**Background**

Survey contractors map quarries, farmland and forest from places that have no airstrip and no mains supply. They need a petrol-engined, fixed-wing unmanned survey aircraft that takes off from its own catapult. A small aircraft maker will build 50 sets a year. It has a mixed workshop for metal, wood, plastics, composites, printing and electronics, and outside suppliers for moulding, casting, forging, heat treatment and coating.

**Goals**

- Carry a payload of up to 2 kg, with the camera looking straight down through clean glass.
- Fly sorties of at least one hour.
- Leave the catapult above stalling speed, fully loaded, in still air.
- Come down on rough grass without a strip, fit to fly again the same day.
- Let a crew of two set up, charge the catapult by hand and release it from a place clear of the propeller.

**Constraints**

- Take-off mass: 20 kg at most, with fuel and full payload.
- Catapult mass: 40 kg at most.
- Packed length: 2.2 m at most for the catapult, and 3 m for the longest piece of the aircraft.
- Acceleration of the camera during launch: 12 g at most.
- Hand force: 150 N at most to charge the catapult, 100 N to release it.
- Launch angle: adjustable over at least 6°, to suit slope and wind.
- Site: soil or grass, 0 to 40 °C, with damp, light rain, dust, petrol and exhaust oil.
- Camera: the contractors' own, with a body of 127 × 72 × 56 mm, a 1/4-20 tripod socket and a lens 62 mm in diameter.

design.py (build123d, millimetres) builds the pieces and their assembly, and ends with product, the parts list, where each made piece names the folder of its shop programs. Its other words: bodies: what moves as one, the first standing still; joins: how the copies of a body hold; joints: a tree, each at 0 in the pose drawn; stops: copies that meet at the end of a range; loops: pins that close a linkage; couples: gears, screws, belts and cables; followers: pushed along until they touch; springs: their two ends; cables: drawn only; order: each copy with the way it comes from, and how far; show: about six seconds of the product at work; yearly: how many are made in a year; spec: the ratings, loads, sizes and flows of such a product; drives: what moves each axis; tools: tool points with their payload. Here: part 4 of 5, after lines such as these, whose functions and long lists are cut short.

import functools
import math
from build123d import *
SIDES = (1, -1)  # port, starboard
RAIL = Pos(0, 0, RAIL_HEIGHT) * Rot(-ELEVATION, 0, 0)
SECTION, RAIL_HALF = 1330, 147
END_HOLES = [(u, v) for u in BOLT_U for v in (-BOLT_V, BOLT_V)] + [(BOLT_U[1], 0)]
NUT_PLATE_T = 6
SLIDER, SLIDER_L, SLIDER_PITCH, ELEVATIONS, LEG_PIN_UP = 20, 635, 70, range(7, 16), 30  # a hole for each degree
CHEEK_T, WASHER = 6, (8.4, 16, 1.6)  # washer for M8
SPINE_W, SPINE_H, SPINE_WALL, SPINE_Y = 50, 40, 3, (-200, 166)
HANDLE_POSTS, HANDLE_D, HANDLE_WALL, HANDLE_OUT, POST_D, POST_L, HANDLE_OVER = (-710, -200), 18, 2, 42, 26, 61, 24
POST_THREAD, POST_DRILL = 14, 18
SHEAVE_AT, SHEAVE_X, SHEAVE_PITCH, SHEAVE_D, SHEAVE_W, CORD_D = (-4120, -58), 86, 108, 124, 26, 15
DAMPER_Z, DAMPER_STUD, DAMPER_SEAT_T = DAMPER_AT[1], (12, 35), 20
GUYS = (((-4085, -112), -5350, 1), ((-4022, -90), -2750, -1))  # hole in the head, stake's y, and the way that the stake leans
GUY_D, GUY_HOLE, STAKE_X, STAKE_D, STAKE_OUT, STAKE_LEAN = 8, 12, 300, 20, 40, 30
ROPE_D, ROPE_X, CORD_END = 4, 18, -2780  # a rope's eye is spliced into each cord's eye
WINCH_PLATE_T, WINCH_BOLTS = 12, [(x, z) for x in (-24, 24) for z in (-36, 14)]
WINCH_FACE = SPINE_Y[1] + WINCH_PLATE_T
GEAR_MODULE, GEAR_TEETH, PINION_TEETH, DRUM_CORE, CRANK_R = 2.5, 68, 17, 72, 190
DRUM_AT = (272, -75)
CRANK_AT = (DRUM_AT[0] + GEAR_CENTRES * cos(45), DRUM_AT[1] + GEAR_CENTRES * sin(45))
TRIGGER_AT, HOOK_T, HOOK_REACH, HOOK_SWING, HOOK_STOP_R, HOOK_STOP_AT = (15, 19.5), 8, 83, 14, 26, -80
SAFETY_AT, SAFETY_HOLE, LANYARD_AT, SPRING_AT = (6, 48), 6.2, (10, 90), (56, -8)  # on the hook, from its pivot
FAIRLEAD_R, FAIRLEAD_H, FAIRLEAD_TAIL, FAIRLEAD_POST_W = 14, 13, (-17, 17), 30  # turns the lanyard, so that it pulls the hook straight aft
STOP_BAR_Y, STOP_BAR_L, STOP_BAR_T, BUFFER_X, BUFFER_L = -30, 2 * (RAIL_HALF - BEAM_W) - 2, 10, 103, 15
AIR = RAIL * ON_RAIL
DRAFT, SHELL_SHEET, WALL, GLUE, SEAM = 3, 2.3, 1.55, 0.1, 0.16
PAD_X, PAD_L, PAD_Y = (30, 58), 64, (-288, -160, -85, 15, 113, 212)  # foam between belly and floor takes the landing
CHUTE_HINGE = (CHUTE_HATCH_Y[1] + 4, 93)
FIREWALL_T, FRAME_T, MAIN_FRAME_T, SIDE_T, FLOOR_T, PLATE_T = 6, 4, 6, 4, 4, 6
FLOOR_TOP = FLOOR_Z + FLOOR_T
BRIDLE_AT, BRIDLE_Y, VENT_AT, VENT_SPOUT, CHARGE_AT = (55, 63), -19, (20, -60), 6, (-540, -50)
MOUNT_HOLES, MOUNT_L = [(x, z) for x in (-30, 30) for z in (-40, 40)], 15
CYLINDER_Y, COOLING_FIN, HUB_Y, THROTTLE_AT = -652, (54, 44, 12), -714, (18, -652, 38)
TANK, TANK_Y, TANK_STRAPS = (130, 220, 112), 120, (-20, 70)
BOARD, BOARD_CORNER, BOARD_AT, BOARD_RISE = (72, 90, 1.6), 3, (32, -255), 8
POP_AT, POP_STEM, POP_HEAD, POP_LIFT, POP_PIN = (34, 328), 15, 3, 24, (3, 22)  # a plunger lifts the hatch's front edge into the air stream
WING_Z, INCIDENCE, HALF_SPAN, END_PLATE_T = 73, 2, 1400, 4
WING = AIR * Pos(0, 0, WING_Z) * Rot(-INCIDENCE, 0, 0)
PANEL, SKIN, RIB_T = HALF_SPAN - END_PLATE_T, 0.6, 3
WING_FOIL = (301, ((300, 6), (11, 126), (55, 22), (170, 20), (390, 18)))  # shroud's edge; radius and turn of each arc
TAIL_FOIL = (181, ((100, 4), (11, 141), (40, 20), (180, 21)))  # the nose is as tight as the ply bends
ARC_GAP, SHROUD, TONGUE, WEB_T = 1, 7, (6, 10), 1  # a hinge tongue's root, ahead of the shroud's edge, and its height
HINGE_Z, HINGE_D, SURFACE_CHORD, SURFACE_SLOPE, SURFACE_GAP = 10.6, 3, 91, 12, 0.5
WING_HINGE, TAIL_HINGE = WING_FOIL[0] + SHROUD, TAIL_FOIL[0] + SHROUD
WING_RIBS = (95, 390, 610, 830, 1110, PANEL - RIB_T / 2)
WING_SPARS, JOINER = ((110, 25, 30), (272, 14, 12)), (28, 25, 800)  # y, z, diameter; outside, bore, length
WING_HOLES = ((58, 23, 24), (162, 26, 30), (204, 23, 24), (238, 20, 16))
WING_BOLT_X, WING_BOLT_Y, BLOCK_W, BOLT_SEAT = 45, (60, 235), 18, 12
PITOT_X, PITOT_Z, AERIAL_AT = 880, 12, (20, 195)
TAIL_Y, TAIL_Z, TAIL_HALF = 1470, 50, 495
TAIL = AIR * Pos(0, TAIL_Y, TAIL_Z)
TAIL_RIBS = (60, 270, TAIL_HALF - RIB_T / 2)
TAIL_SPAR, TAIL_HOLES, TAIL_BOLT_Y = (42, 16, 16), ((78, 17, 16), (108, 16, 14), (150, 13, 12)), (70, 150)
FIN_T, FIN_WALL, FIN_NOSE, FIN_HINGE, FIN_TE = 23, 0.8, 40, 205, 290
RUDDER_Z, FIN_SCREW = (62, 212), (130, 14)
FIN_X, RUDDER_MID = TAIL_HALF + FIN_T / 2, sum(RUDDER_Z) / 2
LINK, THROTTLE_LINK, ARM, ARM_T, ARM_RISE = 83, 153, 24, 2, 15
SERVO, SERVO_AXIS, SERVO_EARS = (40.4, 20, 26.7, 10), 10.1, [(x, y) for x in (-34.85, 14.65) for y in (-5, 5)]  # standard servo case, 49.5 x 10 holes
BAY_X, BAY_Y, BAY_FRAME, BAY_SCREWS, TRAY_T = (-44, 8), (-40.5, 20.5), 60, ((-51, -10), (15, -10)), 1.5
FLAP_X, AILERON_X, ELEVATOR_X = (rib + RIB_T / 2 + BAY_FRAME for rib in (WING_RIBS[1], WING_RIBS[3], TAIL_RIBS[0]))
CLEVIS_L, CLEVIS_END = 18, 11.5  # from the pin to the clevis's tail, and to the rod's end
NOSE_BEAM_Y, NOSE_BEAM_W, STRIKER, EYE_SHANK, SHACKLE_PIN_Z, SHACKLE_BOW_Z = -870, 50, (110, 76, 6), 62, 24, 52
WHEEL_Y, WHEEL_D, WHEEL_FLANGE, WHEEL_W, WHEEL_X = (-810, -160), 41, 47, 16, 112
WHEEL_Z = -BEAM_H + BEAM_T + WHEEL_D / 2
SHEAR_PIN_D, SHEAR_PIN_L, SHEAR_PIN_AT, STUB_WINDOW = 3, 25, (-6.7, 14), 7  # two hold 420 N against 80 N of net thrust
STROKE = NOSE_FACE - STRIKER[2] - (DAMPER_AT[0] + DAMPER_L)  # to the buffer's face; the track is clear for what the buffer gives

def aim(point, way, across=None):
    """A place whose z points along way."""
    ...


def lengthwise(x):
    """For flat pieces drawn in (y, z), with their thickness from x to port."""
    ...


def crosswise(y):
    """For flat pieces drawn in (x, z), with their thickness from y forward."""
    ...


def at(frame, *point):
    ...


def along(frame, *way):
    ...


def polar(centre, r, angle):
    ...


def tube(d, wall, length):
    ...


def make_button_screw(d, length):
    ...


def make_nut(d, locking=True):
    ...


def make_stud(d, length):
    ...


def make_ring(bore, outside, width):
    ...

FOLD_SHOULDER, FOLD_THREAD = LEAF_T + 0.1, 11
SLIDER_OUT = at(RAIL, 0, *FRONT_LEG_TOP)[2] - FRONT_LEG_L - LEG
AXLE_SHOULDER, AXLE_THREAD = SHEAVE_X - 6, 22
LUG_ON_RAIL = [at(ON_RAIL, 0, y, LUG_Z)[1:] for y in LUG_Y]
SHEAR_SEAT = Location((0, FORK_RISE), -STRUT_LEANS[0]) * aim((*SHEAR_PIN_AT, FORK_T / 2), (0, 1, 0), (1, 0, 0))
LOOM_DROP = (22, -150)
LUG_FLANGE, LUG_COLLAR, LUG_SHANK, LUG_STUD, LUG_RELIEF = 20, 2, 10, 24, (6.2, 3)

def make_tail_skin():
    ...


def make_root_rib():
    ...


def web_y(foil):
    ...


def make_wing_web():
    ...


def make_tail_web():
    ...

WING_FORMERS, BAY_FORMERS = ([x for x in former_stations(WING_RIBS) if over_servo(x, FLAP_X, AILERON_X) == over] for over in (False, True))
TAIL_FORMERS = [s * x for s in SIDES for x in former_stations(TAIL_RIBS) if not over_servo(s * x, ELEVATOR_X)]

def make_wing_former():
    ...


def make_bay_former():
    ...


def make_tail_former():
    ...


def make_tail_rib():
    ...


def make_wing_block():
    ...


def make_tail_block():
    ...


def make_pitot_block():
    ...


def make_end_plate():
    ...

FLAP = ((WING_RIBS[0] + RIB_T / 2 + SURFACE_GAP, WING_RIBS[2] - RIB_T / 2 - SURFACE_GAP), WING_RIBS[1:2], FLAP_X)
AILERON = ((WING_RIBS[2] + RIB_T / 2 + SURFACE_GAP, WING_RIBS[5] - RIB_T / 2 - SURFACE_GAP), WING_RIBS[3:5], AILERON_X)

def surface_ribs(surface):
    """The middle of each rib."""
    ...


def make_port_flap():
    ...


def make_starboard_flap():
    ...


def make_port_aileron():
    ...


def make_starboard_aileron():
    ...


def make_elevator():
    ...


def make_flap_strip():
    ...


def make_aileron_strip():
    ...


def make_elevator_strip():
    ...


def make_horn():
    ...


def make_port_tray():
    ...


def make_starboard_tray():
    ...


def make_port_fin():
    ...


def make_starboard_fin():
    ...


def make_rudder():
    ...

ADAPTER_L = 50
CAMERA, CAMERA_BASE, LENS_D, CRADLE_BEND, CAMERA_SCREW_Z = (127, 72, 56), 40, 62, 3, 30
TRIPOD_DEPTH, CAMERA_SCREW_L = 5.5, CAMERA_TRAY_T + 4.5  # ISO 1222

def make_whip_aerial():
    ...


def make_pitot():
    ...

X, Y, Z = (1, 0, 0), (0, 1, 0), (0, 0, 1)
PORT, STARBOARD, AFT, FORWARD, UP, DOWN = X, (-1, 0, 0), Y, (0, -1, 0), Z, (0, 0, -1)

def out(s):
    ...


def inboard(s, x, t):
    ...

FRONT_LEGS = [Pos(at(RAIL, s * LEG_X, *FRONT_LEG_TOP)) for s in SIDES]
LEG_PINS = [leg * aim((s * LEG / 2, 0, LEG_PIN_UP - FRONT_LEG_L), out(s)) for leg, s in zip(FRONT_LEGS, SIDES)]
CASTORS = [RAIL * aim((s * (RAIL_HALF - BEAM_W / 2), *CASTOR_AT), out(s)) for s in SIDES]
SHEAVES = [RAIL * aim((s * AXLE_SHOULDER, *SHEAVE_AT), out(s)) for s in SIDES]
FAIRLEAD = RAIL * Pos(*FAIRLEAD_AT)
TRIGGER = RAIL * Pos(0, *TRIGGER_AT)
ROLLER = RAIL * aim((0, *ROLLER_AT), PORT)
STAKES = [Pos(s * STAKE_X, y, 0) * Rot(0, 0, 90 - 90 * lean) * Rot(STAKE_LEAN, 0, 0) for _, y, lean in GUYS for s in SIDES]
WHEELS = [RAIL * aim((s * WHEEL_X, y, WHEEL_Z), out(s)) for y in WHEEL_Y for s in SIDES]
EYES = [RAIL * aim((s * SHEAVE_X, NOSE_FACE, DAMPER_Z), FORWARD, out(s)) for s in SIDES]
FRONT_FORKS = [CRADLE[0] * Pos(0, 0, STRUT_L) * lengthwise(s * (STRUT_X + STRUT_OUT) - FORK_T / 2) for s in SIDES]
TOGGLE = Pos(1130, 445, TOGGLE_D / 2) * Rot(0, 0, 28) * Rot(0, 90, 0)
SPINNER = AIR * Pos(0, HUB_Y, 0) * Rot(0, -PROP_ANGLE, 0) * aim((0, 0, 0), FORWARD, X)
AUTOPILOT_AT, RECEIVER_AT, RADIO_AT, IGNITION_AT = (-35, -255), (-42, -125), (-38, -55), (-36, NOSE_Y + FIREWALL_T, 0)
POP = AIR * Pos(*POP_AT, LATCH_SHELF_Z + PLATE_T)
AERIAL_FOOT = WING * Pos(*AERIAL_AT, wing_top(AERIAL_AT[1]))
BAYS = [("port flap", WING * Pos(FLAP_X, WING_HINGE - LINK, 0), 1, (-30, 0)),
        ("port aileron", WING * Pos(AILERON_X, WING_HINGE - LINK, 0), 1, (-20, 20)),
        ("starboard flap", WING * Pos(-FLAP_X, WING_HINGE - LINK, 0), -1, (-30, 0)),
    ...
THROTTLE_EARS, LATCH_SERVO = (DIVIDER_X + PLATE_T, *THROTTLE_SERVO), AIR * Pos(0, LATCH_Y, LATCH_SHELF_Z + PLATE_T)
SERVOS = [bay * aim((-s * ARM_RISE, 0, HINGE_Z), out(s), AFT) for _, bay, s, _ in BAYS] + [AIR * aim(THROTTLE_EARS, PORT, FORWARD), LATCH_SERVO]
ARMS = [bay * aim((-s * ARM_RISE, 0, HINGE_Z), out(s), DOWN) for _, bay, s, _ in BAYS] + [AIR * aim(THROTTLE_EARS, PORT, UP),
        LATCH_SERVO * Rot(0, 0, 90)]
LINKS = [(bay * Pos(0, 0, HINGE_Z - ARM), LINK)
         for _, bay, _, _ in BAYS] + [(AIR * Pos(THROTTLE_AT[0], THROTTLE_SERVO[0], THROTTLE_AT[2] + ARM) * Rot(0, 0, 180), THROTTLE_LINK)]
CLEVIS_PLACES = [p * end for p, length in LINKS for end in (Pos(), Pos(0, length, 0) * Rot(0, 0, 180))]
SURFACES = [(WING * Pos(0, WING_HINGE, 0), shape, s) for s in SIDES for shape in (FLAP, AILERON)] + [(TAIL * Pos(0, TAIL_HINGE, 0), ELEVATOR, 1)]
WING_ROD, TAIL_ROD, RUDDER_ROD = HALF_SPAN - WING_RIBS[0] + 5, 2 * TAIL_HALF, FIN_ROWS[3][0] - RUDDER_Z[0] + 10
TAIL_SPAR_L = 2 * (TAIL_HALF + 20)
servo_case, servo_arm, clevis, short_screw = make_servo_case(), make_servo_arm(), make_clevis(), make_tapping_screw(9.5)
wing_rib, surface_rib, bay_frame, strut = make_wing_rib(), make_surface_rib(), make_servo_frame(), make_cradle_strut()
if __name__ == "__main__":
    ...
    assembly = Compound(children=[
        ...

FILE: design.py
        *[WING * lengthwise(s * x - RIB_T / 2) * wing_rib for s in SIDES for x in WING_RIBS],  # Wing rib
        *[WING * inboard(s, 0, RIB_T) * make_root_rib() for s in SIDES],  # Root rib
        *[WING * aim((0, web_y(WING_FOIL) - WEB_T * (s < 0), 0), (0, -s, 0), out(s)) * make_wing_web() for s in SIDES],  # Wing web
        *[WING * lengthwise(s * x - RIB_T / 2) * make_wing_former() for s in SIDES for x in WING_FORMERS],  # Wing former
        *[WING * lengthwise(s * x - RIB_T / 2) * make_bay_former() for s in SIDES for x in BAY_FORMERS],  # Bay former
        *[WING * Pos(s * WING_BOLT_X, 0, 0) * make_wing_block() for s in SIDES],  # Wing block
        *[WING * aim((0, *WING_SPARS[0][:2]), out(s)) * make_ring(JOINER[0] + 0.1, WING_SPARS[0][2], PANEL) for s in SIDES],  # Main spar
        *[WING * aim((0, *WING_SPARS[1][:2]), out(s)) * make_ring(10.1, WING_SPARS[1][2], PANEL) for s in SIDES],  # Rear spar
        WING * aim((-JOINER[2] / 2, *WING_SPARS[0][:2]), PORT) * make_ring(JOINER[1], JOINER[0], JOINER[2]),  # Wing joiner-1
        WING * aim((-60, *WING_SPARS[1][:2]), PORT) * tube(10, 0, 120),  # Incidence pin-1
        *[WING * inboard(s, PANEL, END_PLATE_T) * make_end_plate() for s in SIDES],  # End plate
        *[WING * aim((s * HALF_SPAN, WING_HINGE, HINGE_Z), out(-s)) * tube(HINGE_D, 0, WING_ROD) for s in SIDES],  # Wing hinge rod
        WING * Pos(PITOT_X, 0, 0) * make_pitot_block(),  # Pitot block-1
        WING * aim((PITOT_X, 44, PITOT_Z), FORWARD) * make_pitot(),  # Pitot-1
        AERIAL_FOOT * make_whip_aerial(),  # Whip aerial-1
        SURFACES[0][0] * make_port_flap(),  # Port flap-1
        SURFACES[1][0] * make_port_aileron(),  # Port aileron-1
        SURFACES[2][0] * make_starboard_flap(),  # Starboard flap-1
        SURFACES[3][0] * make_starboard_aileron(),  # Starboard aileron-1
        SURFACES[4][0] * make_elevator(),  # Elevator-1
        *[p * Pos(s * sum(FLAP[0]) / 2, 0, 0) * make_flap_strip() for p, shape, s in SURFACES if shape is FLAP],  # Flap strip
        *[p * Pos(s * sum(AILERON[0]) / 2, 0, 0) * make_aileron_strip() for p, shape, s in SURFACES if shape is AILERON],  # Aileron strip
        SURFACES[4][0] * make_elevator_strip(),  # Elevator strip-1
        *[p * lengthwise(s * x - RIB_T / 2) * surface_rib for p, shape, s in SURFACES for x in surface_ribs(shape)],  # Surface rib
        *[p * lengthwise(s * shape[2] - ARM_T / 2) * make_horn() for p, shape, s in SURFACES],  # Horn
        TAIL * make_tail_skin(),  # Tail skin-1
        *[TAIL * lengthwise(s * x - RIB_T / 2) * make_tail_rib() for s in SIDES for x in TAIL_RIBS],  # Tail rib
        TAIL * make_tail_block(),  # Tail block-1
        TAIL * crosswise(web_y(TAIL_FOIL)) * make_tail_web(),  # Tail web-1
        *[TAIL * lengthwise(x - RIB_T / 2) * make_tail_former() for x in TAIL_FORMERS],  # Tail former
        TAIL * aim((-TAIL_SPAR_L / 2, *TAIL_SPAR[:2]), PORT) * tube(TAIL_SPAR[2], 1, TAIL_SPAR_L),  # Tail spar-1
        TAIL * aim((-TAIL_HALF, TAIL_HINGE, HINGE_Z), PORT) * tube(HINGE_D, 0, TAIL_ROD),  # Elevator hinge rod-1
        TAIL * Pos(FIN_X, 0, 0) * make_port_fin(),  # Port fin-1
        TAIL * Pos(-FIN_X, 0, 0) * make_starboard_fin(),  # Starboard fin-1
        *[TAIL * aim((s * (TAIL_HALF + FIN_T), *FIN_SCREW), out(s)) * make_button_screw(3, 30) for s in SIDES],  # Fin screw

        *[TAIL * Pos(s * FIN_X, FIN_HINGE, RUDDER_MID) * Rot(0, 90 - 90 * s, 0) * make_rudder() for s in SIDES],  # Rudder
        *[TAIL * Pos(s * FIN_X, FIN_HINGE, RUDDER_Z[0] - 10) * tube(HINGE_D, 0, RUDDER_ROD) for s in SIDES],  # Rudder hinge rod
        *[bay * Pos(0, 0, SKIN + GLUE + PLATE_T / 2) * Rot(0, 90 - 90 * s, 0) * Pos(0, 0, -PLATE_T / 2) * bay_frame for _, bay, s, _ in BAYS[:5]],  # Servo frame
        *[bay * make_port_tray() for _, bay, s, _ in BAYS if s > 0],  # Port servo tray
        *[bay * make_starboard_tray() for _, bay, s, _ in BAYS if s < 0],  # Starboard servo tray
        *[bay * aim((s * u, v, -TRAY_T), DOWN) * short_screw for _, bay, s, _ in BAYS for u, v in BAY_SCREWS],  # Tray screw
        *[p * servo_case for p in SERVOS],  # Servo
        *[p * servo_arm for p in ARMS],  # Servo arm
        *[p * Pos(x, y, 2.5) * short_screw for p in SERVOS for x, y in SERVO_EARS],  # Servo screw
        *[p * clevis for p in CLEVIS_PLACES],  # Clevis
        *[p * aim((0, CLEVIS_L, 0), AFT, X) * make_nut(3, locking=False) for p in CLEVIS_PLACES],  # Clevis nut
        *[p * aim((-3, y, 0), X) * tube(2, 0, 6) for p, length in LINKS for y in (0, length)],  # Clevis pin
        *[p * aim((0, CLEVIS_END, 0), FORWARD) * make_stud(3, length - 2 * CLEVIS_END) for p, length in LINKS[:-1]],  # Pushrod
        LINKS[-1][0] * aim((0, CLEVIS_END, 0), FORWARD) * make_stud(3, THROTTLE_LINK - 2 * CLEVIS_END),  # Throttle rod-1
    ])


# ================================================================ the product
COARSE = {3: 0.5, 4: 0.7, 5: 0.8, 6: 1, 6.35: 1.27, 8: 1.25, 10: 1.5, 12: 1.75}


def each(name, *numbers):
    """Copies by number: each("Tie", 4) are the first four, each("Tie", 5, 7) the fifth to the seventh."""
    first, last = numbers if len(numbers) == 2 else (1, *numbers)
    return [f"{name}-{k}" for k in range(first, last + 1)]


def made(material, finish, *names, **more):
    return {name: {"folder": name.lower().replace(" ", "_"), "material": material, "finish": finish, **more} for name in names}


def standard(code, *names):
    return {name: {"bought": code} for name in names}


def unit(sold_as, material, finish, grams, **more):
    return {"bought": sold_as, "material": material, "finish": finish, "grams": grams, **more}


def thread(d, start, end, male=False, pitch=0):
    return {"male": male, "d": d, "pitch": pitch or COARSE[d], "from": start, "to": end}


def studs(d, below, above=0):
    return [thread(d, (0, 0, 0), (0, 0, -below), True)] + [thread(d, (0, 0, MOUNT_L), (0, 0, MOUNT_L + above), True)] * (above > 0)


ALU, STEEL, WHITE, BLACK = "aluminium 6061-T6", "mild steel S235", "white plastic", "black paint"
CLAMP, WINCH = "latch-type toggle clamp with catch, 7000 N", "hand winch 350 kg, spur gears 4:1, load brake"
ENGINE = "petrol motor, two-stroke flat twin 40 cc, 3.5 kW at 8500 rpm, with carburettor, mufflers and Hall sensor"
ROLLER_UNIT = "needle support roller bearing NATR 6 PP, 6 x 19 x 12"
SERVO_UNIT = "hobby servo standard 60 g, digital, 6.6 V, 2 N m, with 24 mm arm"
FAIRLEAD_UNIT = "cheek block with 32 mm ball-bearing sheave, for line to 5 mm"
PIECES = {
    **made(ALU, BLACK, "Rear beam", "Rail beam", "Tie", "Spine tie", "Rear cheek", "Rear leg", "Leg rung", "Front leg", "Leg slider",
           "Foot bar",
           "Castor cheek", "Handle", "Spine", "Winch plate", "Stop bar", "Trigger cheek",
           "Head cheek", "Head beam", "Cord keeper", "Damper post", "Damper seat", "Fairlead shelf", "Cradle stay", "Cradle gusset", "Saddle"),
    **made(ALU, "#8f7d62 paint", "Carriage side", "Carriage beam", "Nose beam", "Striker plate", "Latch lug"),
    **made(ALU, "#57544e paint", "Cradle strut", "Cradle rung", "Front fork", "Rear fork"),
    **made(ALU, "aluminium", "Handle post", "Lanyard toggle", "Axle sleeve", "Hook spacer", "Horn", "Bolt bush", "Hatch plunger"),
    **made("aluminium 5052-H32", "aluminium", "Camera tray"),
    **made("structural steel S355", "#8a7a60 paint", "Hinge leaf"),
    **made(STEEL, "zinc steel", "Nut plate"),
    **made("stainless steel 304", "stainless steel", "Castor spacer", "Wheel spacer", "Leg sleeve", "Eye sleeve", "Launch lug"),
    **made("phosphor bronze", "bronze", "Hook bush"),
    **made("steel C45", "zinc steel", "Sheave axle"),
    **made("alloy steel 42CrMo4", "blackened steel", "Trigger hook"),
    **made("stainless steel 304", "stainless steel", "Trigger spring", "Hatch spring"),
    **made("acetal (POM)", "black plastic", "Carriage wheel", "Cord sheave"),
    **made("ABS", "white paint", "Port shell", "Starboard shell"),
    **made("ABS", WHITE, "End plate", "Keel strip", "Back strip", "Nose strip"),
    **made("plywood", "white paint", "Port wing skin", "Starboard wing skin", "Tail skin", "Port flap", "Starboard flap", "Port aileron",
           "Starboard aileron", "Elevator", flexible=True),
    **made("plywood", "plywood", "Surface rib", "Wing web", "Tail web", "Camera pad"),
    **made("spruce", "spruce", "Flap strip", "Aileron strip", "Elevator strip"),
    **made("foam", "#d8d4c0 plastic", "Wing former", "Bay former", "Tail former", "Crush pad"),
    **made("PA12", WHITE, "Front hatch", "Chute hatch", "Hatch hinge", "Belly plate", "Upper cowl", "Lower cowl", "Port fin", "Starboard fin",
           "Rudder", "Wing block", "Tail block", "Pitot block"),
    **made("PA12", "#3a3a3c plastic", "Port bumper", "Starboard bumper", "Port servo tray", "Starboard servo tray"),
    **made("plywood", "plywood", "Firewall", "Bay frame", "Front wing frame", "Rear wing frame", "Chute frame", "Boom frame", "Tail frame",
           "Side frame", "Floor", "Chute floor", "Cross rail", "Divider", "Latch shelf",
           "Wing plate", "Tail plate", "Wing rib", "Root rib", "Tail rib", "Servo frame", "Lug pad", "End stop"),
    **made("plywood", "white paint", "End frame"),
    **made("FR4", "green plastic", "Power board"),
    **standard("ISO7380 M5x16", "Beam screw"), **standard("ISO7380 M6x10", "Strap stud"), **standard("ISO7380 M6x16", "Post screw"),
    **standard("ISO7380 M5x20", "Clamp screw"), **standard("ISO7380 M8x30", "Wheel bolt"),
    **standard("ISO7380 M8x40", "Castor bolt"), **standard("ISO4762 M5x35", "Spinner screw"), **standard("ISO4762 M6x20", "Wing bolt"),
    **standard("ISO7380 M5x30", "Fairlead screw"),
    **standard("ISO4762 M8x20", "Winch bolt"), **standard("ISO4762 M8x60", "Hook bolt"), **standard("ISO4762 M8x45", "Leg bolt"),
    **standard("ISO4762 M10x25", "Axle bolt"), **standard("ISO4762 M6x35", "Roller bolt"), **standard("ISO4026 M6x8", "Post grub"),
    **standard("ISO10511 M4", "Camera nut"), **standard("ISO7040 M5", "Firewall nut", "Engine nut", "Fairlead nut"), **standard("ISO4032 M6", "Stud nut"),
    **standard("ISO7040 M6", "Roller nut", "Fold nut"),
    **standard("ISO7040 M8", "Leg nut", "Castor nut", "Eye nut", "Wheel nut", "Lug nut", "Hook nut"),
    **standard("ISO7089 M8", "Eye washer", "Leg washer"),
    **standard("TAPPING 2.9x9.5", "Tray screw", "Servo screw"),
    **standard("ISO2338 3x36", "Hatch pin"), **standard("ISO2338 2x6", "Clevis pin"), **standard("ISO7380 M3x10", "Cowl screw", "Belly screw", "Hatch screw"),
    **standard("ISO7380 M3x16", "Board screw"), **standard("ISO7380 M3x30", "Fin screw"),
    **standard("ROD M3x60", "Pushrod"), **standard("ROD M3x130", "Throttle rod"), **standard("ISO4032 M3", "Clevis nut"),
    **standard("BEARING 608", "Wheel inner ring", "Wheel outer ring"), **standard("BEARING 6004", "Sheave inner ring", "Sheave outer ring"),
    "Toggle clamp base": unit(CLAMP, "steel", "zinc steel", 26), "Toggle clamp lever": unit(CLAMP, "steel", "zinc steel", 82),
    "Toggle clamp grip": unit(CLAMP, "PVC", "#c8202a plastic", 8), "Toggle clamp catch": unit(CLAMP, "steel", "zinc steel", 44),
    "Roller hub": unit(ROLLER_UNIT, "steel", "steel", 7), "Latch roller": unit(ROLLER_UNIT, "steel", "steel", 12),
    "Shear pin": unit("nylon headed pin 3 x 25", "PA6", WHITE, 0.3),
    "Ground stake": unit("ground stake 20 x 600 with head", "steel", "zinc steel", 130),
    "Lug washer": unit("large washer ISO 7093 8.4 x 24 x 2", "steel", "zinc steel", 6),
    "Firewall washer": unit("large washer ISO 7093 5.3 x 15 x 1.2", "steel", "zinc steel", 1.5),
    "Vent nipple": unit("tank vent nipple for 3 mm hose", "aluminium", "aluminium", 1),
    "Handle plug": unit("rubber plug for tube 18 x 2", "rubber", "black rubber", 3),
    "Transport wheel": unit("solid polyurethane wheel 68 x 22, bore 12", "polyurethane", "#8e8c74 plastic", 70),
    "Winch frame": unit(WINCH, "steel", "#66746c paint", 1200,
                        threads=[thread(8, (x, WINCH_FACE, z), (x, WINCH_FACE + 10, z)) for x, z in WINCH_BOLTS]),
    "Winch drum": unit(WINCH, "steel", "#66746c paint", 2400), "Winch crank": unit(WINCH, "steel", "#66746c paint", 900),
    "Winch grip": unit(WINCH, "PP", "black plastic", 25),
    "Rear buffer": unit("rubber buffer 20 x 15, M6 stud", "rubber", "black rubber", 12, threads=studs(6, STOP_BAR_T)),
    "Safety pin": unit("ball lock pin 6 x 50 with knob", "stainless steel", "#c8202a plastic", 30),
    "Damper body": unit("cellular polyurethane buffer 100 x 200, M12 stud, 930 J", "foam", "black rubber", 1030, threads=studs(*DAMPER_STUD)),
    "Fold bolt": unit("shoulder screw 8 x 6, M6, 12.9", "alloy steel 12.9", "blackened steel", 9,
                      threads=[thread(6, (0, 0, -FOLD_SHOULDER), (0, 0, -FOLD_SHOULDER - FOLD_THREAD), True)]),
    "Leaf pin": unit("spring pin ISO 8752 5 x 10", "spring steel", "zinc steel", 1),
    "Plunger pin": unit("spring pin ISO 8752 3 x 22", "spring steel", "zinc steel", 0.8),
    "Fairlead": unit(FAIRLEAD_UNIT, "aluminium", "black paint", 16), "Fairlead sheave": unit(FAIRLEAD_UNIT, "acetal", "black plastic", 6),
    "Cord shackle": unit("D shackle 8 mm, 16 mm jaw, 600 kg", "stainless steel", "stainless steel", 52,
                         threads=[thread(8, (-8, 0, SHACKLE_PIN_Z), (-16, 0, SHACKLE_PIN_Z))]),
    "Shackle pin": unit("screw pin M8 of the D shackle", "stainless steel", "stainless steel", 17, threads=[thread(8, (0, 0, -22), (0, 0, -32), True)]),
    "Leg pin": unit("ball lock pin 8 x 25 with knob", "stainless steel", "#c8202a plastic", 30),
    "Trigger stop pin": unit("spring pin ISO 8752 6 x 50", "spring steel", "blackened steel", 7),
    "Wheel circlip": unit("circlip DIN 472 22 x 1", "spring steel", "blackened steel", 1),
    "Sheave circlip": unit("circlip DIN 472 42 x 1.75", "spring steel", "blackened steel", 6),
    "Cord eye": unit("long-shank eye bolt M8 x 62, 20 mm eye", "steel", "zinc steel", 66, threads=studs(8, EYE_SHANK)),
    "Wing tee nut": unit("tee nut M6", "steel", "zinc steel", 4, threads=[thread(6, (0, 0, 5.5), (0, 0, -1.2))]),
    "Small tee nut": unit("tee nut M3", "steel", "zinc steel", 0.7, threads=[thread(3, (0, 0, 2.5), (0, 0, -1.2))]),
    "Camera tee nut": unit("tee nut M4", "steel", "zinc steel", 1.2, threads=[thread(4, (0, 0, 3.5), (0, 0, -1.2))]),
    "Engine isolator": unit("rubber mount 20 x 15, two M5 studs", "rubber NR", "black rubber", 16, threads=studs(5, 14, 11)),
    "Camera isolator": unit("rubber mount 15 x 15, two M4 studs", "rubber NR", "black rubber", 7, threads=studs(4, 8, 8)),
    "Engine": unit(ENGINE, "aluminium", "aluminium", 650), "Cylinder": unit(ENGINE, "aluminium", "#4a4540 paint", 230),
    "Muffler": unit(ENGINE, "aluminium", "aluminium", 60), "Starboard muffler": unit(ENGINE, "aluminium", "aluminium", 60),
    "Throttle lever": unit(ENGINE, "steel", "zinc steel", 6), "Plug cap": unit("shielded spark plug cap for CM6", "silicone", "black rubber", 8),
    "Crankshaft": unit(ENGINE, "steel", "steel", 190, threads=[thread(10, (0, HUB_Y - 20, 0), (0, HUB_Y - 46, 0), True)]),
    "Propeller": unit("two-blade beech propeller 18 x 10, bore 10", "beech", "#c98a4a paint", 95),
    "Spinner": unit("aluminium spinner cone 82 mm", "aluminium", "aluminium", 75),
    "Spinner plate": unit("aluminium spinner backplate 82 mm, bore 10", "aluminium", "aluminium", 45),
    "Propeller nut": unit("spinner adapter nut M10 to M5, with washer", "aluminium", "aluminium", 30,
                          threads=[thread(10, (0, 0, 0), (0, 0, 24)), thread(5, (0, 0, ADAPTER_L), (0, 0, 24))]),
    "Ignition unit": unit("twin capacitor-discharge ignition 6.6 V 1 A, on foam tape", "aluminium", "aluminium", 160),
    "Fuel tank": unit("petrol tank 3 l with clunk and filter", "HDPE", "#e8e2c8 plastic", 220),
    "Tank strap": unit("hook-and-loop strap 20 x 550", "fabric", "black fabric", 9),
    "Flight battery strap": unit("hook-and-loop strap 20 x 250", "fabric", "black fabric", 4),
    "Ignition battery strap": unit("hook-and-loop strap 20 x 200", "fabric", "black fabric", 3),
    "Flight battery": unit("LiFePO4 battery pack 2S 6.6 V 8 Ah 30 A, with protection and thermistor", "lithium cells", "#2050a0 plastic", 480),
    "Ignition battery": unit("LiFePO4 battery pack 2S 6.6 V 3 Ah, with protection and thermistor", "lithium cells", "#2050a0 plastic", 150),
    "Backup battery": unit("LiFePO4 battery pack 2S 6.6 V 1.1 Ah 10 A, with protection and thermistor", "lithium cells", "#2050a0 plastic", 70),
    "Camera": unit("full-frame survey camera with 35 mm lens and own battery", "magnesium", "black plastic", 1150,
                   threads=[thread(6.35, (0, CAMERA_BASE, CAMERA_SCREW_Z), (0, CAMERA_BASE - TRIPOD_DEPTH, CAMERA_SCREW_Z))]),
    "Camera screw": unit("camera screw 1/4-20 x 7.5", "stainless steel", "stainless steel", 5, threads=studs(6.35, CAMERA_SCREW_L)),
    "Camera window": unit("clear filter glass 62 x 2", "glass", "clear", 15), "Board spacer": unit("nylon spacer 6 x 3.2 x 8", "PA6", WHITE, 0.2),
    "Autopilot": unit("autopilot 5 V 0.3 A with two inertial units, barometer and airspeed sensor, on damping tape", "ABS", "black plastic", 60),
    "Receiver": unit("2.4 GHz manual receiver 5 V 0.1 A, on foam tape", "ABS", "black plastic", 18),
    "Telemetry radio": unit("900 MHz telemetry radio 5 V 0.5 A, on foam tape", "aluminium", "aluminium", 30),
    "Satellite receiver": unit("satellite receiver with compass 5 V 0.1 A, on foam tape", "ABS", "black plastic", 35),
    "Parachute": unit("recovery parachute 7 m2 in its bag, with spring pilot chute", "fabric", "#e06a1a fabric", 750),
    "Switch": unit("latching push switch 16 mm, 3 A", "PA6", "black plastic", 8, threads=[thread(16, (0, 0, 0), (0, 0, -12), True, 1)]),
    "Fuel filler": unit("fuel filler dot 10 mm with plug", "aluminium", "#8a2040 paint", 5, threads=[thread(10, (0, 0, 0), (0, 0, -12), True, 1)]),
    "Switch nut": unit("panel nut M16x1", "brass", "nickel", 2.3, threads=[thread(16, (0, 0, 0), (0, 0, -2.5), pitch=1)]),
    "Filler nut": unit("panel nut M10x1", "brass", "nickel", 2.3, threads=[thread(10, (0, 0, 0), (0, 0, -3), pitch=1)]),
    "Grommet": unit("push-in grommet for a 12 mm hole", "silicone", "black rubber", 1),
    "Split grommet": unit("split grommet for a 22 mm hole, bore 7", "silicone", "black rubber", 3),
    "Charge socket": unit("panel charge socket 16 mm, 6 poles, 5 A, with cap", "PA6", "black plastic", 10,
                          threads=[thread(16, (0, 0, 0), (0, 0, -12), True, 1)]),
    "Telemetry aerial": unit("900 MHz blade aerial, self-adhesive", "ABS", WHITE, 15),
    "Whip aerial": unit("2.4 GHz whip aerial 80 mm", "TPE", "black plastic", 6),
    "Pitot": unit("pitot-static tube 6 x 120", "aluminium", "aluminium", 8),
    "Main spar": unit("carbon tube 30 x 28 x 1396", "carbon fibre", "black plastic", 200),
    "Rear spar": unit("carbon tube 12 x 10 x 1396", "carbon fibre", "black plastic", 75),
    "Wing joiner": unit("carbon tube 28 x 25 x 800", "carbon fibre", "black plastic", 155),
    "Incidence pin": unit("carbon rod 10 x 120", "carbon fibre", "black plastic", 15),
    "Wing hinge rod": unit("carbon rod 3 x 1310", "carbon fibre", "black plastic", 14),
    "Elevator hinge rod": unit("carbon rod 3 x 990", "carbon fibre", "black plastic", 11),
    "Rudder hinge rod": unit("carbon rod 3 x 170", "carbon fibre", "black plastic", 1.9),
    "Tail spar": unit("carbon tube 16 x 14 x 1030", "carbon fibre", "black plastic", 75),
    "Servo": unit(SERVO_UNIT, "pa6, glass-filled", "black plastic", 58), "Servo arm": unit(SERVO_UNIT, "aluminium", "#303030 paint", 4),
    "Clevis": unit("steel clevis M3", "steel", "zinc steel", 2, threads=[thread(3, (0, CLEVIS_L, 0), (0, 10, 0))]),
    **made(ALU, "#8f7d62 paint", "Strut socket"),
}
for name, threads in {"Nut plate": [thread(5, (u, v, 0), (u, v, NUT_PLATE_T)) for u, v in END_HOLES],
                      "Handle post": [thread(6, (0, 0, 0), (0, 0, POST_THREAD)), thread(6, (0, 0, POST_L), (0, 0, HANDLE_OUT + HANDLE_D / 2))],
                      "Damper seat": [thread(DAMPER_STUD[0], (0, 0, DAMPER_SEAT_T), (0, 0, 0))],
                      "Launch lug": [thread(8, (0, 0, -LUG_SHANK - LUG_RELIEF[1]), (0, 0, -LUG_STUD), True)],
                      "Stop bar": [thread(6, (s * BUFFER_X, -STOP_BAR_T / 2, 0), (s * BUFFER_X, STOP_BAR_T / 2, 0)) for s in SIDES],
                      "Sheave axle": [thread(10, (0, 0, s * RAIL_HALF), (0, 0, s * (RAIL_HALF - AXLE_THREAD))) for s in SIDES]}.items():
    PIECES[name]["threads"] = threads

# ---------------------------------------------------------------- what moves as one
TRAYS = [f"{'Port' if s > 0 else 'Starboard'} servo tray-{sum(b[2] == s for b in BAYS[:k + 1])}" for k, (_, _, s, _) in enumerate(BAYS)]
SKINS = ["Port flap-1", "Port aileron-1", "Starboard flap-1", "Starboard aileron-1", "Elevator-1"]
RIB_COUNTS = [len(surface_ribs(shape)) for _, shape, _ in SURFACES]
SURFACE_RIBS = [each("Surface rib", sum(RIB_COUNTS[:k]) + 1, sum(RIB_COUNTS[:k + 1])) for k in range(len(SURFACES))]
EDGE_STRIPS = ["Flap strip-1", "Aileron strip-1", "Flap strip-2", "Aileron strip-2", "Elevator strip-1"]
FORMERS = [[(x, f"{name}-{k * len(xs) + n + 1}") for name, xs in (("Wing former", WING_FORMERS), ("Bay former", BAY_FORMERS))
            for n, x in enumerate(xs)] for k in (0, 1)]  # of each wing
CONTROLS = [bay[0] for bay in BAYS] + ["throttle"]
RODS = [[*each("Clevis", 2 * k + 1, 2 * k + 2), rod_name] for k, rod_name in enumerate(each("Pushrod", 7) + ["Throttle rod-1"])]
PLYWOOD = ["Firewall-1", "Bay frame-1", "Front wing frame-1", "Rear wing frame-1", "Chute frame-1"]
AFT_FRAMES, SHELLS = ["Boom frame-1", "Tail frame-1", "End frame-1"], ["Port shell-1", "Starboard shell-1"]
MUFFLERS = ["Muffler-1", "Starboard muffler-1"]
ON_AIRCRAFT = {"Side frame": 2, "Floor": 1, "Chute floor": 1, "Cross rail": 3, "Divider": 1, "Latch shelf": 1, "Wing plate": 1, "Tail plate": 1,
               "Wing tee nut": 6, "Wing bolt": 6, "Launch lug": 4, "Lug pad": 4, "End stop": 6, "Vent nipple": 1, "Firewall washer": 4, "Wing web": 2,
               "Lug washer": 4, "Lug nut": 4,
               "Front hatch": 1, "Hatch screw": 4, "Hatch hinge": 1, "Hatch pin": 1, "Belly plate": 1, "Camera window": 1, "Belly screw": 2,
               "Port bumper": 1, "Starboard bumper": 1, "Upper cowl": 1, "Lower cowl": 1, "Cowl screw": 8,
               "Engine isolator": 4, "Firewall nut": 4, "Engine nut": 4, "Engine": 1, "Cylinder": 2, "Muffler": 1, "Plug cap": 2, "Grommet": 1,
               "Small tee nut": 20, "Fin screw": 2, "Bolt bush": 6, "Switch nut": 3, "Filler nut": 1, "Fuel tank": 1, "Tank strap": 2, "Flight battery": 1,
               "Flight battery strap": 2, "Ignition battery": 1, "Ignition battery strap": 2,
               "Ignition unit": 1, "Camera tee nut": 4, "Camera isolator": 4, "Camera nut": 4, "Camera tray": 1, "Camera": 1, "Camera screw": 1,
               "Power board": 1, "Board spacer": 4, "Board screw": 4, "Autopilot": 1, "Receiver": 1,
               "Telemetry radio": 1, "Satellite receiver": 1, "Parachute": 1, "Switch": 2, "Fuel filler": 1, "Telemetry aerial": 1,
               "Port wing skin": 1, "Starboard wing skin": 1, "Wing rib": 12, "Root rib": 2, "Wing block": 2,
               "Main spar": 2, "Rear spar": 2, "Wing joiner": 1, "Incidence pin": 1, "End plate": 2, "Wing hinge rod": 2, "Pitot block": 1,
               "Pitot": 1, "Whip aerial": 1, "Tail skin": 1, "Tail rib": 6, "Tail block": 1, "Tail spar": 1,
               "Elevator hinge rod": 1, "Port fin": 1, "Starboard fin": 1, "Rudder hinge rod": 2, "Servo frame": 5, "Tray screw": 14, "Servo": 9,
               "Servo screw": 36, "Keel strip": 1, "Back strip": 1, "Nose strip": 2, "Crush pad": 2 * len(PAD_Y), "Hatch spring": 1,
               "Backup battery": 1, "Charge socket": 1, "Split grommet": 2, "Starboard muffler": 1, "Camera pad": 2, "Tail web": 1,
               "Wing former": 2 * len(WING_FORMERS), "Bay former": 2 * len(BAY_FORMERS), "Tail former": len(TAIL_FORMERS)}
ON_CARRIAGE = {"Carriage side": 2, "Carriage beam": 2, "Nose beam": 1, "Cord eye": 2, "Eye nut": 2, "Wheel inner ring": 4, "Wheel spacer": 4,
               "Wheel bolt": 4, "Wheel nut": 4, "Latch lug": 2, "Roller hub": 1, "Roller bolt": 1,
               "Roller nut": 1, "Cradle strut": 4, "Cradle rung": 4, "Front fork": 2, "Rear fork": 2, "Cradle stay": 2, "Saddle": 2,
               "Cradle gusset": 2, "Eye sleeve": 2, "Eye washer": 2, "Striker plate": 1, "Cord shackle": 2, "Shackle pin": 2, "Strut socket": 4}


def listed(counts):
    return [copy for name, n in counts.items() for copy in each(name, n)]


BODIES = {
    "launcher": ["Rear beam-1"], "carriage": listed(ON_CARRIAGE), "aircraft": SHELLS + PLYWOOD + AFT_FRAMES + TRAYS + listed(ON_AIRCRAFT),
    **{f"wheel {k}": [f"Carriage wheel-{k}", f"Wheel outer ring-{k}", f"Wheel circlip-{k}"] for k in (1, 2, 3, 4)},
    **{f"sheave {k}": [f"Cord sheave-{k}", f"Sheave outer ring-{k}", f"Sheave circlip-{k}"] for k in (1, 2)},
    **{f"transport wheel {k}": [f"Transport wheel-{k}"] for k in (1, 2)},
    "crank": ["Winch crank-1", "Winch grip-1"], "drum": ["Winch drum-1"], "hook": ["Trigger hook-1"], "safety pin": ["Safety pin-1"],
    "fairlead sheave": ["Fairlead sheave-1"],
    "latch roller": ["Latch roller-1"], **{f"shear pin {k}": [f"Shear pin-{k}"] for k in (1, 2)},
    "front foot": ["Foot bar-1", *each("Leg slider", 2)], **{f"leg pin {k}": [f"Leg pin-{k}"] for k in (1, 2)},
    "propeller": ["Crankshaft-1", "Spinner plate-1", "Propeller-1", "Propeller nut-1", "Spinner-1", "Spinner screw-1"],
    **{name: [skin, *ribs, EDGE_STRIPS[k], f"Horn-{k + 1}"] for k, (name, skin, ribs) in enumerate(zip(CONTROLS, SKINS, SURFACE_RIBS))},
    "port rudder": ["Rudder-1"], "starboard rudder": ["Rudder-2"], "throttle": ["Throttle lever-1"], "chute hatch": ["Chute hatch-1"],
    "chute latch": ["Servo arm-9"], "hatch plunger": ["Hatch plunger-1", "Plunger pin-1"],
    **{f"{name} servo": [f"Servo arm-{k + 1}"] for k, name in enumerate(CONTROLS)},
    **{f"{name} rod": RODS[k] + each("Clevis pin", 2 * k + 1, 2 * k + 2) + each("Clevis nut", 2 * k + 1, 2 * k + 2)
       for k, name in enumerate(CONTROLS)},
}


# ---------------------------------------------------------------- joins
def join(how, some, others):
    return [[a, b, how] for a in some for b in others]


def pairs(how, some, others):
    return [[a, b, how] for a, b in zip(some, others)]


SECTIONS = [(each("Rear beam", 2), [*each("Tie", 3), "Spine tie-1"]), (each("Rail beam", 2), each("Tie", 4, 6)),
            (each("Rail beam", 3, 4), each("Tie", 7, 9))]
WING_SKINS = ["Port wing skin-1", "Starboard wing skin-1"]
JOINS = [
    # TIG welds; the alloy keeps 110 MPa beside its seams
    *[j for beams, ties in SECTIONS for j in join("weld", beams, ties)],
    *join("weld", ["Spine-1"], ["Tie-1", "Spine tie-1", "Winch plate-1", *each("Trigger cheek", 2)]),
    ["Stop bar-1", "Tie-1", "weld"], *pairs("weld", each("Castor cheek", 4), ["Rear beam-1"] * 2 + ["Rear beam-2"] * 2),
    *join("weld", each("Rear leg", 2), ["Foot bar-2", "Leg rung-1"]),
    *join("weld", each("Front leg", 2), ["Leg rung-2"]), *join("weld", each("Leg slider", 2), ["Foot bar-1"]),
    *join("weld", each("Head cheek", 2), ["Head beam-1"]), *join("weld", ["Damper post-1"], ["Head beam-1", "Damper seat-1"]),
    *pairs("weld", each("Cord keeper", 6), ["Head cheek-1"] * 3 + ["Head cheek-2"] * 3), ["Fairlead shelf-1", "Winch plate-1", "weld"],
    ["Striker plate-1", "Nose beam-1", "weld"],
    *join("weld", each("Carriage side", 2), [*each("Carriage beam", 2), "Nose beam-1"]), *join("weld", each("Latch lug", 2), ["Carriage beam-2"]),
    *[j for k in (1, 2) for j in join("weld", each("Strut socket", 2 * k - 1, 2 * k), [f"Carriage beam-{k}"])],
    *[j for k in (1, 2) for j in join("weld", each("Cradle strut", 2 * k - 1, 2 * k), each("Cradle rung", 2 * k - 1, 2 * k))],
    *pairs("weld", each("Cradle strut", 4), each("Strut socket", 4)),
    *pairs("weld", each("Cradle strut", 4), each("Front fork", 2) + each("Rear fork", 2)), *join("weld", each("Cradle stay", 2), each("Saddle", 2)),
    *pairs("weld", each("Cradle stay", 2), each("Carriage side", 2)), *pairs("weld", each("Cradle stay", 2), each("Cradle strut", 2)),
    *[j for k in (1, 2) for j in join("weld", [f"Cradle gusset-{k}"], [f"Cradle stay-{k}", f"Cradle strut-{k}"])],
    *join("press", each("Trigger cheek", 2), ["Trigger stop pin-1"]), *pairs("press", each("Carriage wheel", 4), each("Wheel outer ring", 4)),
    *pairs("press", each("Cord sheave", 2), each("Sheave outer ring", 2)), *join("press", each("Handle plug", 2), ["Handle-1"]),
    *pairs("press", each("Clevis", 16), each("Clevis pin", 16)), *join("press", each("Wing tee nut", 4), ["Wing plate-1"]),
    *join("press", each("Wing tee nut", 5, 6), ["Tail plate-1"]),
    *join("press", each("Camera tee nut", 4) + each("Small tee nut", 9, 14), ["Floor-1"]),
    *pairs("press", each("Small tee nut", 8), ["Side frame-1"] * 4 + ["Side frame-2"] * 4),
    *pairs("press", each("Small tee nut", 15, 20), ["Cross rail-1"] * 2 + ["Cross rail-2"] * 2 + ["Tail rib-3", "Tail rib-6"]),
    *pairs("press", each("Plug cap", 2), each("Cylinder", 2)), *join("press", ["Grommet-1", *each("Split grommet", 2)], ["Firewall-1"]),
    *pairs("press", each("Leaf pin", 10), each("Hinge leaf", 8) + each("Head cheek", 2)), ["Plunger pin-1", "Hatch plunger-1", "press"],
    *pairs("press", each("Leaf pin", 10), each("Rear beam", 2) + each("Rail beam", 2) * 2 + each("Rail beam", 3, 4) * 2),
    *pairs("snap", each("Wheel circlip", 4) + each("Sheave circlip", 2), each("Carriage wheel", 4) + each("Cord sheave", 2)),
    *join("glue", each("End stop", 6), ["Floor-1"]), *pairs("glue", each("Lug pad", 4), each("Side frame", 2) * 2),
    ["Vent nipple-1", "Port shell-1", "glue"],
    *join("glue", SHELLS, ["Keel strip-1", "Back strip-1", *each("Nose strip", 2)]), *join("glue", ["Keel strip-1"], PLYWOOD[1:] + AFT_FRAMES[:2]),
    ["Back strip-1", "Boom frame-1", "glue"], *join("glue", each("Camera pad", 2), ["Camera tray-1"]),
    *join("glue", each("Crush pad", 2 * len(PAD_Y)), ["Floor-1"]),
    *pairs("glue", each("Crush pad", 2 * len(PAD_Y)), [half for half in SHELLS for _ in PAD_Y]),
    *[j for k in (0, 1) for j in join("glue", [name for _, name in FORMERS[k]], [WING_SKINS[k], f"Main spar-{k + 1}"])],
    *join("glue", each("Tail former", len(TAIL_FORMERS)), ["Tail skin-1", "Tail spar-1"]),
    *join("glue", ["Tail web-1"], ["Tail skin-1", *each("Tail rib", 2), *each("Tail rib", 4, 5)]),
    *pairs("glue", EDGE_STRIPS, SKINS),
    *[j for k in (1, 2) for j in join("glue", [f"Wing web-{k}"], [WING_SKINS[k - 1], *each("Wing rib", 6 * k - 5, 6 * k - 1)])],
    *join("glue", SHELLS, PLYWOOD + AFT_FRAMES + ["Hatch hinge-1"]), *pairs("glue", SHELLS, each("Side frame", 2)), [*SHELLS, "glue"],
    *pairs("glue", SHELLS, ["Port bumper-1", "Starboard bumper-1"]),
    *join("glue", each("Side frame", 2), PLYWOOD + each("Cross rail", 3)),
    *join("glue", ["Floor-1"], PLYWOOD[:4] + ["Divider-1", "Autopilot-1", "Receiver-1", "Telemetry radio-1"]),
    *join("glue", ["Chute floor-1"], PLYWOOD[3:]), *join("glue", ["Wing plate-1"], PLYWOOD[2:4]), *join("glue", ["Tail plate-1"], AFT_FRAMES[1:]),
    *join("glue", ["Firewall-1"], ["Divider-1", "Ignition unit-1"]),
    ["Latch shelf-1", "Rear wing frame-1", "glue"], ["Satellite receiver-1", "Cross rail-3", "glue"], ["Camera window-1", "Belly plate-1", "glue"],
    ["Hatch pin-1", "Hatch hinge-1", "glue"], ["Telemetry aerial-1", "Port shell-1", "glue"],
    *[j for k in (1, 2)
      for j in join("glue", [*each("Wing rib", 6 * k - 5, 6 * k), f"Root rib-{k}", f"Wing block-{k}"],
                    [WING_SKINS[k - 1], f"Main spar-{k}", f"Rear spar-{k}"])],
    *pairs("glue", each("Servo frame", 5), [skin for skin in WING_SKINS for _ in SIDES] + ["Tail skin-1"]),
    *pairs("glue", each("Servo frame", 5), ["Wing rib-2", "Wing rib-4", "Wing rib-8", "Wing rib-10", "Tail rib-1"]),
    *pairs("glue", each("End plate", 2), ["Wing rib-6", "Wing rib-12"]), *pairs("glue", each("End plate", 2), each("Wing hinge rod", 2)),
    *join("glue", ["Pitot block-1"], ["Main spar-1", "Port wing skin-1", "Pitot-1"]),
    *pairs("glue", each("Bolt bush", 6), [name for name in ("Wing block-1", "Wing block-2", "Tail block-1") for _ in SIDES]),
    ["Whip aerial-1", "Port wing skin-1", "glue"], ["Wing joiner-1", "Main spar-1", "glue"], ["Incidence pin-1", "Rear spar-1", "glue"],
    *join("glue", [*each("Tail rib", 6), "Tail block-1"], ["Tail skin-1", "Tail spar-1"]), ["Elevator hinge rod-1", "Tail rib-3", "glue"],
    *join("glue", ["Port fin-1"], ["Tail spar-1", "Tail rib-3", "Rudder hinge rod-1"]),
    *join("glue", ["Starboard fin-1"], ["Tail spar-1", "Tail rib-6", "Rudder hinge rod-2"]),
    *[j for k, (skin, ribs) in enumerate(zip(SKINS, SURFACE_RIBS)) for j in join("glue", [skin], ribs) + [[f"Horn-{k + 1}", ribs[2], "glue"]]],
    # straps
    *join("tie", each("Tank strap", 2), ["Fuel tank-1", "Floor-1"]), *join("tie", each("Flight battery strap", 2), ["Flight battery-1", "Floor-1"]),
    *join("tie", each("Ignition battery strap", 2), ["Ignition battery-1", "Backup battery-1", "Floor-1"]),
    ["Parachute-1", "Chute floor-1", "rests"],
]
# Screws and plain nuts that have no locking nut or rubber behind them are fitted with medium threadlocker.


# ---------------------------------------------------------------- joints
def joint(name, kind, on, moves, frame, way, travel=None, **more):
    return {"name": name, "type": kind, "on": on, "moves": moves, "at": at(frame, 0, 0, 0), "axis": along(frame, *way),
            **({"range": travel} if travel else {}), **more}


# Both folds are hinges for transport, turned with the aircraft, carriage and front legs taken off, the rear one first.
SAFETY_OUT, SHEAR_OUT = SPINE_W + 10, SHEAR_PIN_L + 5
ARMED, SHEARED = {"safety pin": SAFETY_OUT}, {f"shear pin {k}": SHEAR_OUT for k in (1, 2)}
FIRED = {**ARMED, "trigger": HOOK_SWING}
HINGES = [p * Pos(0, 0, HINGE_Z) for p, _, _ in SURFACES] + [bay * Pos(0, LINK, FIN_T / 2) for _, bay, _, _ in BAYS[5:]] + [AIR * Pos(*THROTTLE_AT)]
TRAVELS = [bay[3] for bay in BAYS] + [(-37.5, 37.5)]
JOINTS = [
    joint("safety pin", "slide", "launcher", "safety pin", TRIGGER * Pos(0, *SAFETY_AT), PORT, (0, SAFETY_OUT), comes_out=True),
    joint("trigger", "hinge", "launcher", "hook", TRIGGER, STARBOARD, (0, HOOK_SWING), after=ARMED),
    joint("launch", "slide", "launcher", "carriage", RAIL * Pos(0, WHEEL_Y[1], WHEEL_Z), FORWARD, (0, STROKE), after=FIRED, holds_by="load"),
    joint("latch roller", "hinge", "carriage", "latch roller", ROLLER, UP),
    joint("fairlead", "hinge", "launcher", "fairlead sheave", FAIRLEAD, UP),
    *[joint(name, "slide", "carriage", name, p * SHEAR_SEAT, UP, (0, SHEAR_OUT), comes_out=True) for name, p in zip(SHEARED, FRONT_FORKS)],
    # At 0 it lies back in the forks; from there on its own momentum and the air carry it
    joint("release", "slide", "carriage", "aircraft", RAIL * Pos(0, *LUG_ON_RAIL[0]), FORWARD, (0, 2100), after=SHEARED, comes_out=True,
          holds_by="load"),
    joint("winch", "hinge", "launcher", "crank", RAIL * Pos(0, *CRANK_AT), PORT, holds_by=["Winch crank-1", "Winch frame-1"]),
    joint("drum", "hinge", "launcher", "drum", RAIL * Pos(0, *DRUM_AT), PORT),
    *[joint(f"leg pin {k + 1}", "slide", "launcher", f"leg pin {k + 1}", p, UP, (0, 45), comes_out=True) for k, p in enumerate(LEG_PINS)],
    joint("elevation", "slide", "launcher", "front foot", FRONT_LEGS[0], DOWN, (-SLIDER_OUT, SLIDER_L - SLIDER_OUT),
          after={"leg pin 1": 45, "leg pin 2": 45},
          comes_out=True, holds_by=["Leg pin-1", "Leg slider-1"]),
    *[joint(f"wheel {k + 1}", "hinge", "carriage", f"wheel {k + 1}", p, UP) for k, p in enumerate(WHEELS)],
    *[joint(f"sheave {k + 1}", "hinge", "launcher", f"sheave {k + 1}", p, UP) for k, p in enumerate(SHEAVES)],
    *[joint(f"transport wheel {k + 1}", "hinge", "launcher", f"transport wheel {k + 1}", p, UP) for k, p in enumerate(CASTORS)],
    joint("propeller", "hinge", "aircraft", "propeller", SPINNER, UP),
    *[joint(name, "hinge", "aircraft", name, p, X, travel) for name, p, travel in zip(CONTROLS, HINGES, TRAVELS)],
    *[joint(f"{name} servo", "hinge", "aircraft", f"{name} servo", p, UP) for name, p in zip(CONTROLS, ARMS)],
    *[joint(f"{name} rod", "hinge", f"{name} servo", f"{name} rod", p, X) for name, (p, _) in zip(CONTROLS, LINKS)],
    joint("chute latch", "hinge", "aircraft", "chute latch", LATCH_SERVO, UP, (0, 70)),
    joint("chute hatch", "hinge", "aircraft", "chute hatch", AIR * Pos(0, *CHUTE_HINGE), STARBOARD, (0, 180), after={"chute latch": 70},
          holds_by=["Chute hatch-1", "Servo arm-9"]),
    joint("hatch plunger", "slide", "aircraft", "hatch plunger", POP, UP, (0, POP_LIFT)),
]
SERVO_RATING = {"rated": 0.7, "peak": 2, "speed": 375}
DRIVES = [{"joint": "propeller", "by": ["Engine-1", "Crankshaft-1"], "rated": 3, "peak": 3.9, "speed": 51000},
          *[{"joint": name, "by": [f"Servo-{k + 1}", f"Servo arm-{k + 1}"], **SERVO_RATING} for k, name in enumerate(CONTROLS + ["chute latch"])]]


# ---------------------------------------------------------------- cables, cords and hoses
def stations(body, frame, *points):
    return [(body, Vector(at(frame, *p))) for p in points]


def cable(d, finish, *runs):
    """At each point the cable heads from the point before to the point after."""
    points = [p for run in runs for p in run]
    last = len(points) - 1
    return {"d": d, "finish": finish,
            "through": [[body, tuple(p), tuple((points[min(k + 1, last)][1] - points[max(k - 1, 0)][1]).normalized())]
                        for k, (body, p) in enumerate(points)]}


inside, in_wing, in_tail = (functools.partial(stations, "aircraft", frame) for frame in (AIR, WING, TAIL))
WIRE_D, SERVO_WIRES = 1.3, {-1: "#4a2c18 rubber", 0: "#c02020 rubber", 1: "#e08020 rubber"}
SERVO_PLUGS = [(-28 + 7 * k, 24) for k in range(9)]
BOARD_PLUGS = {"battery": (12, -37), "ignition in": (-6, -39), "ignition out": (-17, -39), "signals": (0, 40), "autopilot": (-29, -15),
               "radio": (-29, 3), "backup": (28.5, -30), "switch": (31, 1)}
OVER_WING = [(2, 22), (15, 32), (40, 44), (75, 52), (110, 55), (150, 54), (195, 47), (298, 25)]
TANK_NIPPLES, IGNITION_FACE = TANK_Y - TANK[1] / 2 - 20, IGNITION_AT[1] + 22
BOARD_TOP = FLOOR_TOP + BOARD_RISE + BOARD[2]


def plug(x, y):
    """Out of a socket on the power board."""
    return inside(*[(BOARD_AT[0] + x, BOARD_AT[1] + y, BOARD_TOP + z) for z in (0, 16)])


def servo_lead(k, *runs):
    """Return, supply and signal, side by side."""
    points = [p for run in (plug(*SERVO_PLUGS[k]), *runs) for p in run]
    beside = Vector(along(AIR, 1, 1, 1)) * WIRE_D
    return [cable(WIRE_D, finish, [(body, p + beside * n) for body, p in points]) for n, finish in SERVO_WIRES.items()]


def wing_lead(k):
    _, _, s, _ = BAYS[k]
    reach, lane = (FLAP_X, AILERON_X)[k % 2], 4 * (k % 2) - 2
    x, y = s * 18 + lane, WING_HOLES[1][0] + lane
    return servo_lead(k, inside((x + 8, -190, -10), (x, -130, 30), (x, -50, 47), (x, 20, 48), (x, 120, 48), (x, 148, 51)),
                      in_wing((x, y, 0), (s * 22, y, 18), (s * 40, y, 26), (s * 70, y, 26), (s * (reach - 100), y, 26), (s * (reach - 62), y + 2, 26),
                              (s * (reach - 52), 190, 24), (s * (reach - 52), 218, 16), (s * (reach - 41.7), 228, 12)))


def tail_lead(k, lane, *end):
    x, z = LOOM_DROP[0] + lane[0], -85 + lane[1]
    return servo_lead(k, inside((x + 8, -190, -40), (x, -160, -52), (x, LOOM_DROP[1], -72), (x, -132, z), (x, -100, z), (x, 640, z), (x, 680, z + 2),
                                (x - 4, 1050, -12), (x - 8, 1466, 20)), in_tail(*end))


def rudder_way(s):
    return [(s * 20, 85, -24), (s * 20, 108, -10), (s * 20, 112, 6), (s * 30, 134, 13), (s * 48, 150, 13), (s * 75, 150, 13),
            (s * 470, 150, 13), (s * 496, 150, 13), (s * FIN_X, 151, 28), (s * FIN_X, 152, 150),
            (s * FIN_X, 147, 172), (s * FIN_X, FIN_HINGE - LINK + SERVO_AXIS, 175)]


ROPE_Z = DRUM_AT[1] - (DRUM_CORE + ROPE_D) / 2


def cord_turn(s):
    return [(s * SHEAVE_X, *polar(SHEAVE_AT, SHEAVE_PITCH / 2, a)) for a in range(90, 271, 30)]


def cord_end(s):
    return (s * SHEAVE_X, CORD_END, SHEAVE_AT[1] - SHEAVE_PITCH / 2)

def front_bridle(x):
    return cable(4, "white fabric", inside((x, -8, BRIDLE_AT[1]), (x, -15, BRIDLE_AT[1]), (x, BRIDLE_Y, 74), (x, BRIDLE_Y + 1, 88)),
                 in_wing(*[(x, y, z) for y, z in OVER_WING]), inside((x, 309, 88), (x, 318, 84), (x, 335, 60), (0.7 * x, 384, 40)))


# Supply rails
#   6.6 V servo bus: flight battery (30 A) > 30 A fuse > 60 A transistor > a 3 A fuse for each of eight servos (2.6 A each at stall, 4 A in all in flight)
#   6.2 V recovery bus: flight battery or backup battery, through diodes > transistor > 3 A fuse > parachute latch, and 2 A fuse > regulators
#   5 V autopilot (0.5 A) and 5 V radio (0.5 A): the two regulators; receiver and satellite receiver hang on the autopilot
#   6.6 V ignition (1 A): ignition battery > starboard switch > 2 A fuse and isolated stop switch on the power board > ignition unit > two plugs
#   Stop: the starboard switch, or the autopilot dropping its run signal, cuts the ignition. The port switch turns both transistors off.
#   Charging: two poles of the charge socket go to each battery.
#   Servo leads part at plugs in each bay and under wing and tail, and the board's parts and plugs stand on it; neither is drawn
#   Signals: Hall sensor > ignition unit. Autopilot > ribbon > power board > servo sockets.
#   Pitot hose, receiver, radio, satellite receiver and camera trigger go to the autopilot.
CABLES = [
    *[cable(CORD_D, "black rubber", stations("carriage", EYES[k], (0, 0, SHACKLE_BOW_Z + 12)), stations("launcher", RAIL, *cord_turn(s), cord_end(s)))
      for k, s in enumerate(SIDES)],
    *[cable(ROPE_D, "blackened steel", stations("drum", RAIL, (s * ROPE_X, DRUM_AT[0] + 20, ROPE_Z + 5.7)),
            stations("launcher", RAIL, (s * ROPE_X, DRUM_AT[0], ROPE_Z), cord_end(s))) for s in SIDES],
    *[cable(GUY_D, "black fabric", stations("launcher", RAIL, (s * (RAIL_HALF + CHEEK_T + GUY_D / 2), *hole)),
            stations("launcher", STAKES[2 * k + n], (0, STAKE_D / 2, STAKE_OUT - 15)))
      for k, (hole, _, _) in enumerate(GUYS) for n, s in enumerate(SIDES)],
    cable(3, "#3a3a3a rubber", stations("hook", TRIGGER, (0, *LANYARD_AT), *[(HOOK_T - 1, LANYARD_AT[0] + y, LANYARD_AT[1]) for y in (2, 12)]),
          stations("launcher", FAIRLEAD, *[(*polar((0, 0), FAIRLEAD_R, a), FAIRLEAD_H / 2) for a in range(180, 89, -30)], (20, FAIRLEAD_R - 1, 5)),
          stations("launcher", Pos(), (185, 118, 232), (380, 135, 48), (480, 175, 4), (600, 215, 2)), stations("launcher", TOGGLE, (0, 0, -60), (0, 0, 0))),
    *[wire for k in range(4) for wire in wing_lead(k)],
    *tail_lead(4, (0, 2), (23, 85, -24), (23, 106, -10), (24, 109, 6), (42, 108, 16), (62, 108, 16), (ELEVATOR_X - 41.7, 108, 14)),
    *tail_lead(5, (2, -1.5), *rudder_way(1)), *tail_lead(6, (-2, -1.5), *rudder_way(-1)),
    *servo_lead(7, inside((46, -262, 0), (-6, -325, 22), (-10, -425, 24), (-16, -450, 34), (-18, -468.7, 38))),
    *servo_lead(8, inside((50, -190, -10), (40, -130, 30), (36, -50, 47), (36, 240, 47), (26, 280, 20), (20, 300, 10), (20, 314, 10), (18, 326, 12),
                          (SERVO_AXIS, 330, 13))),
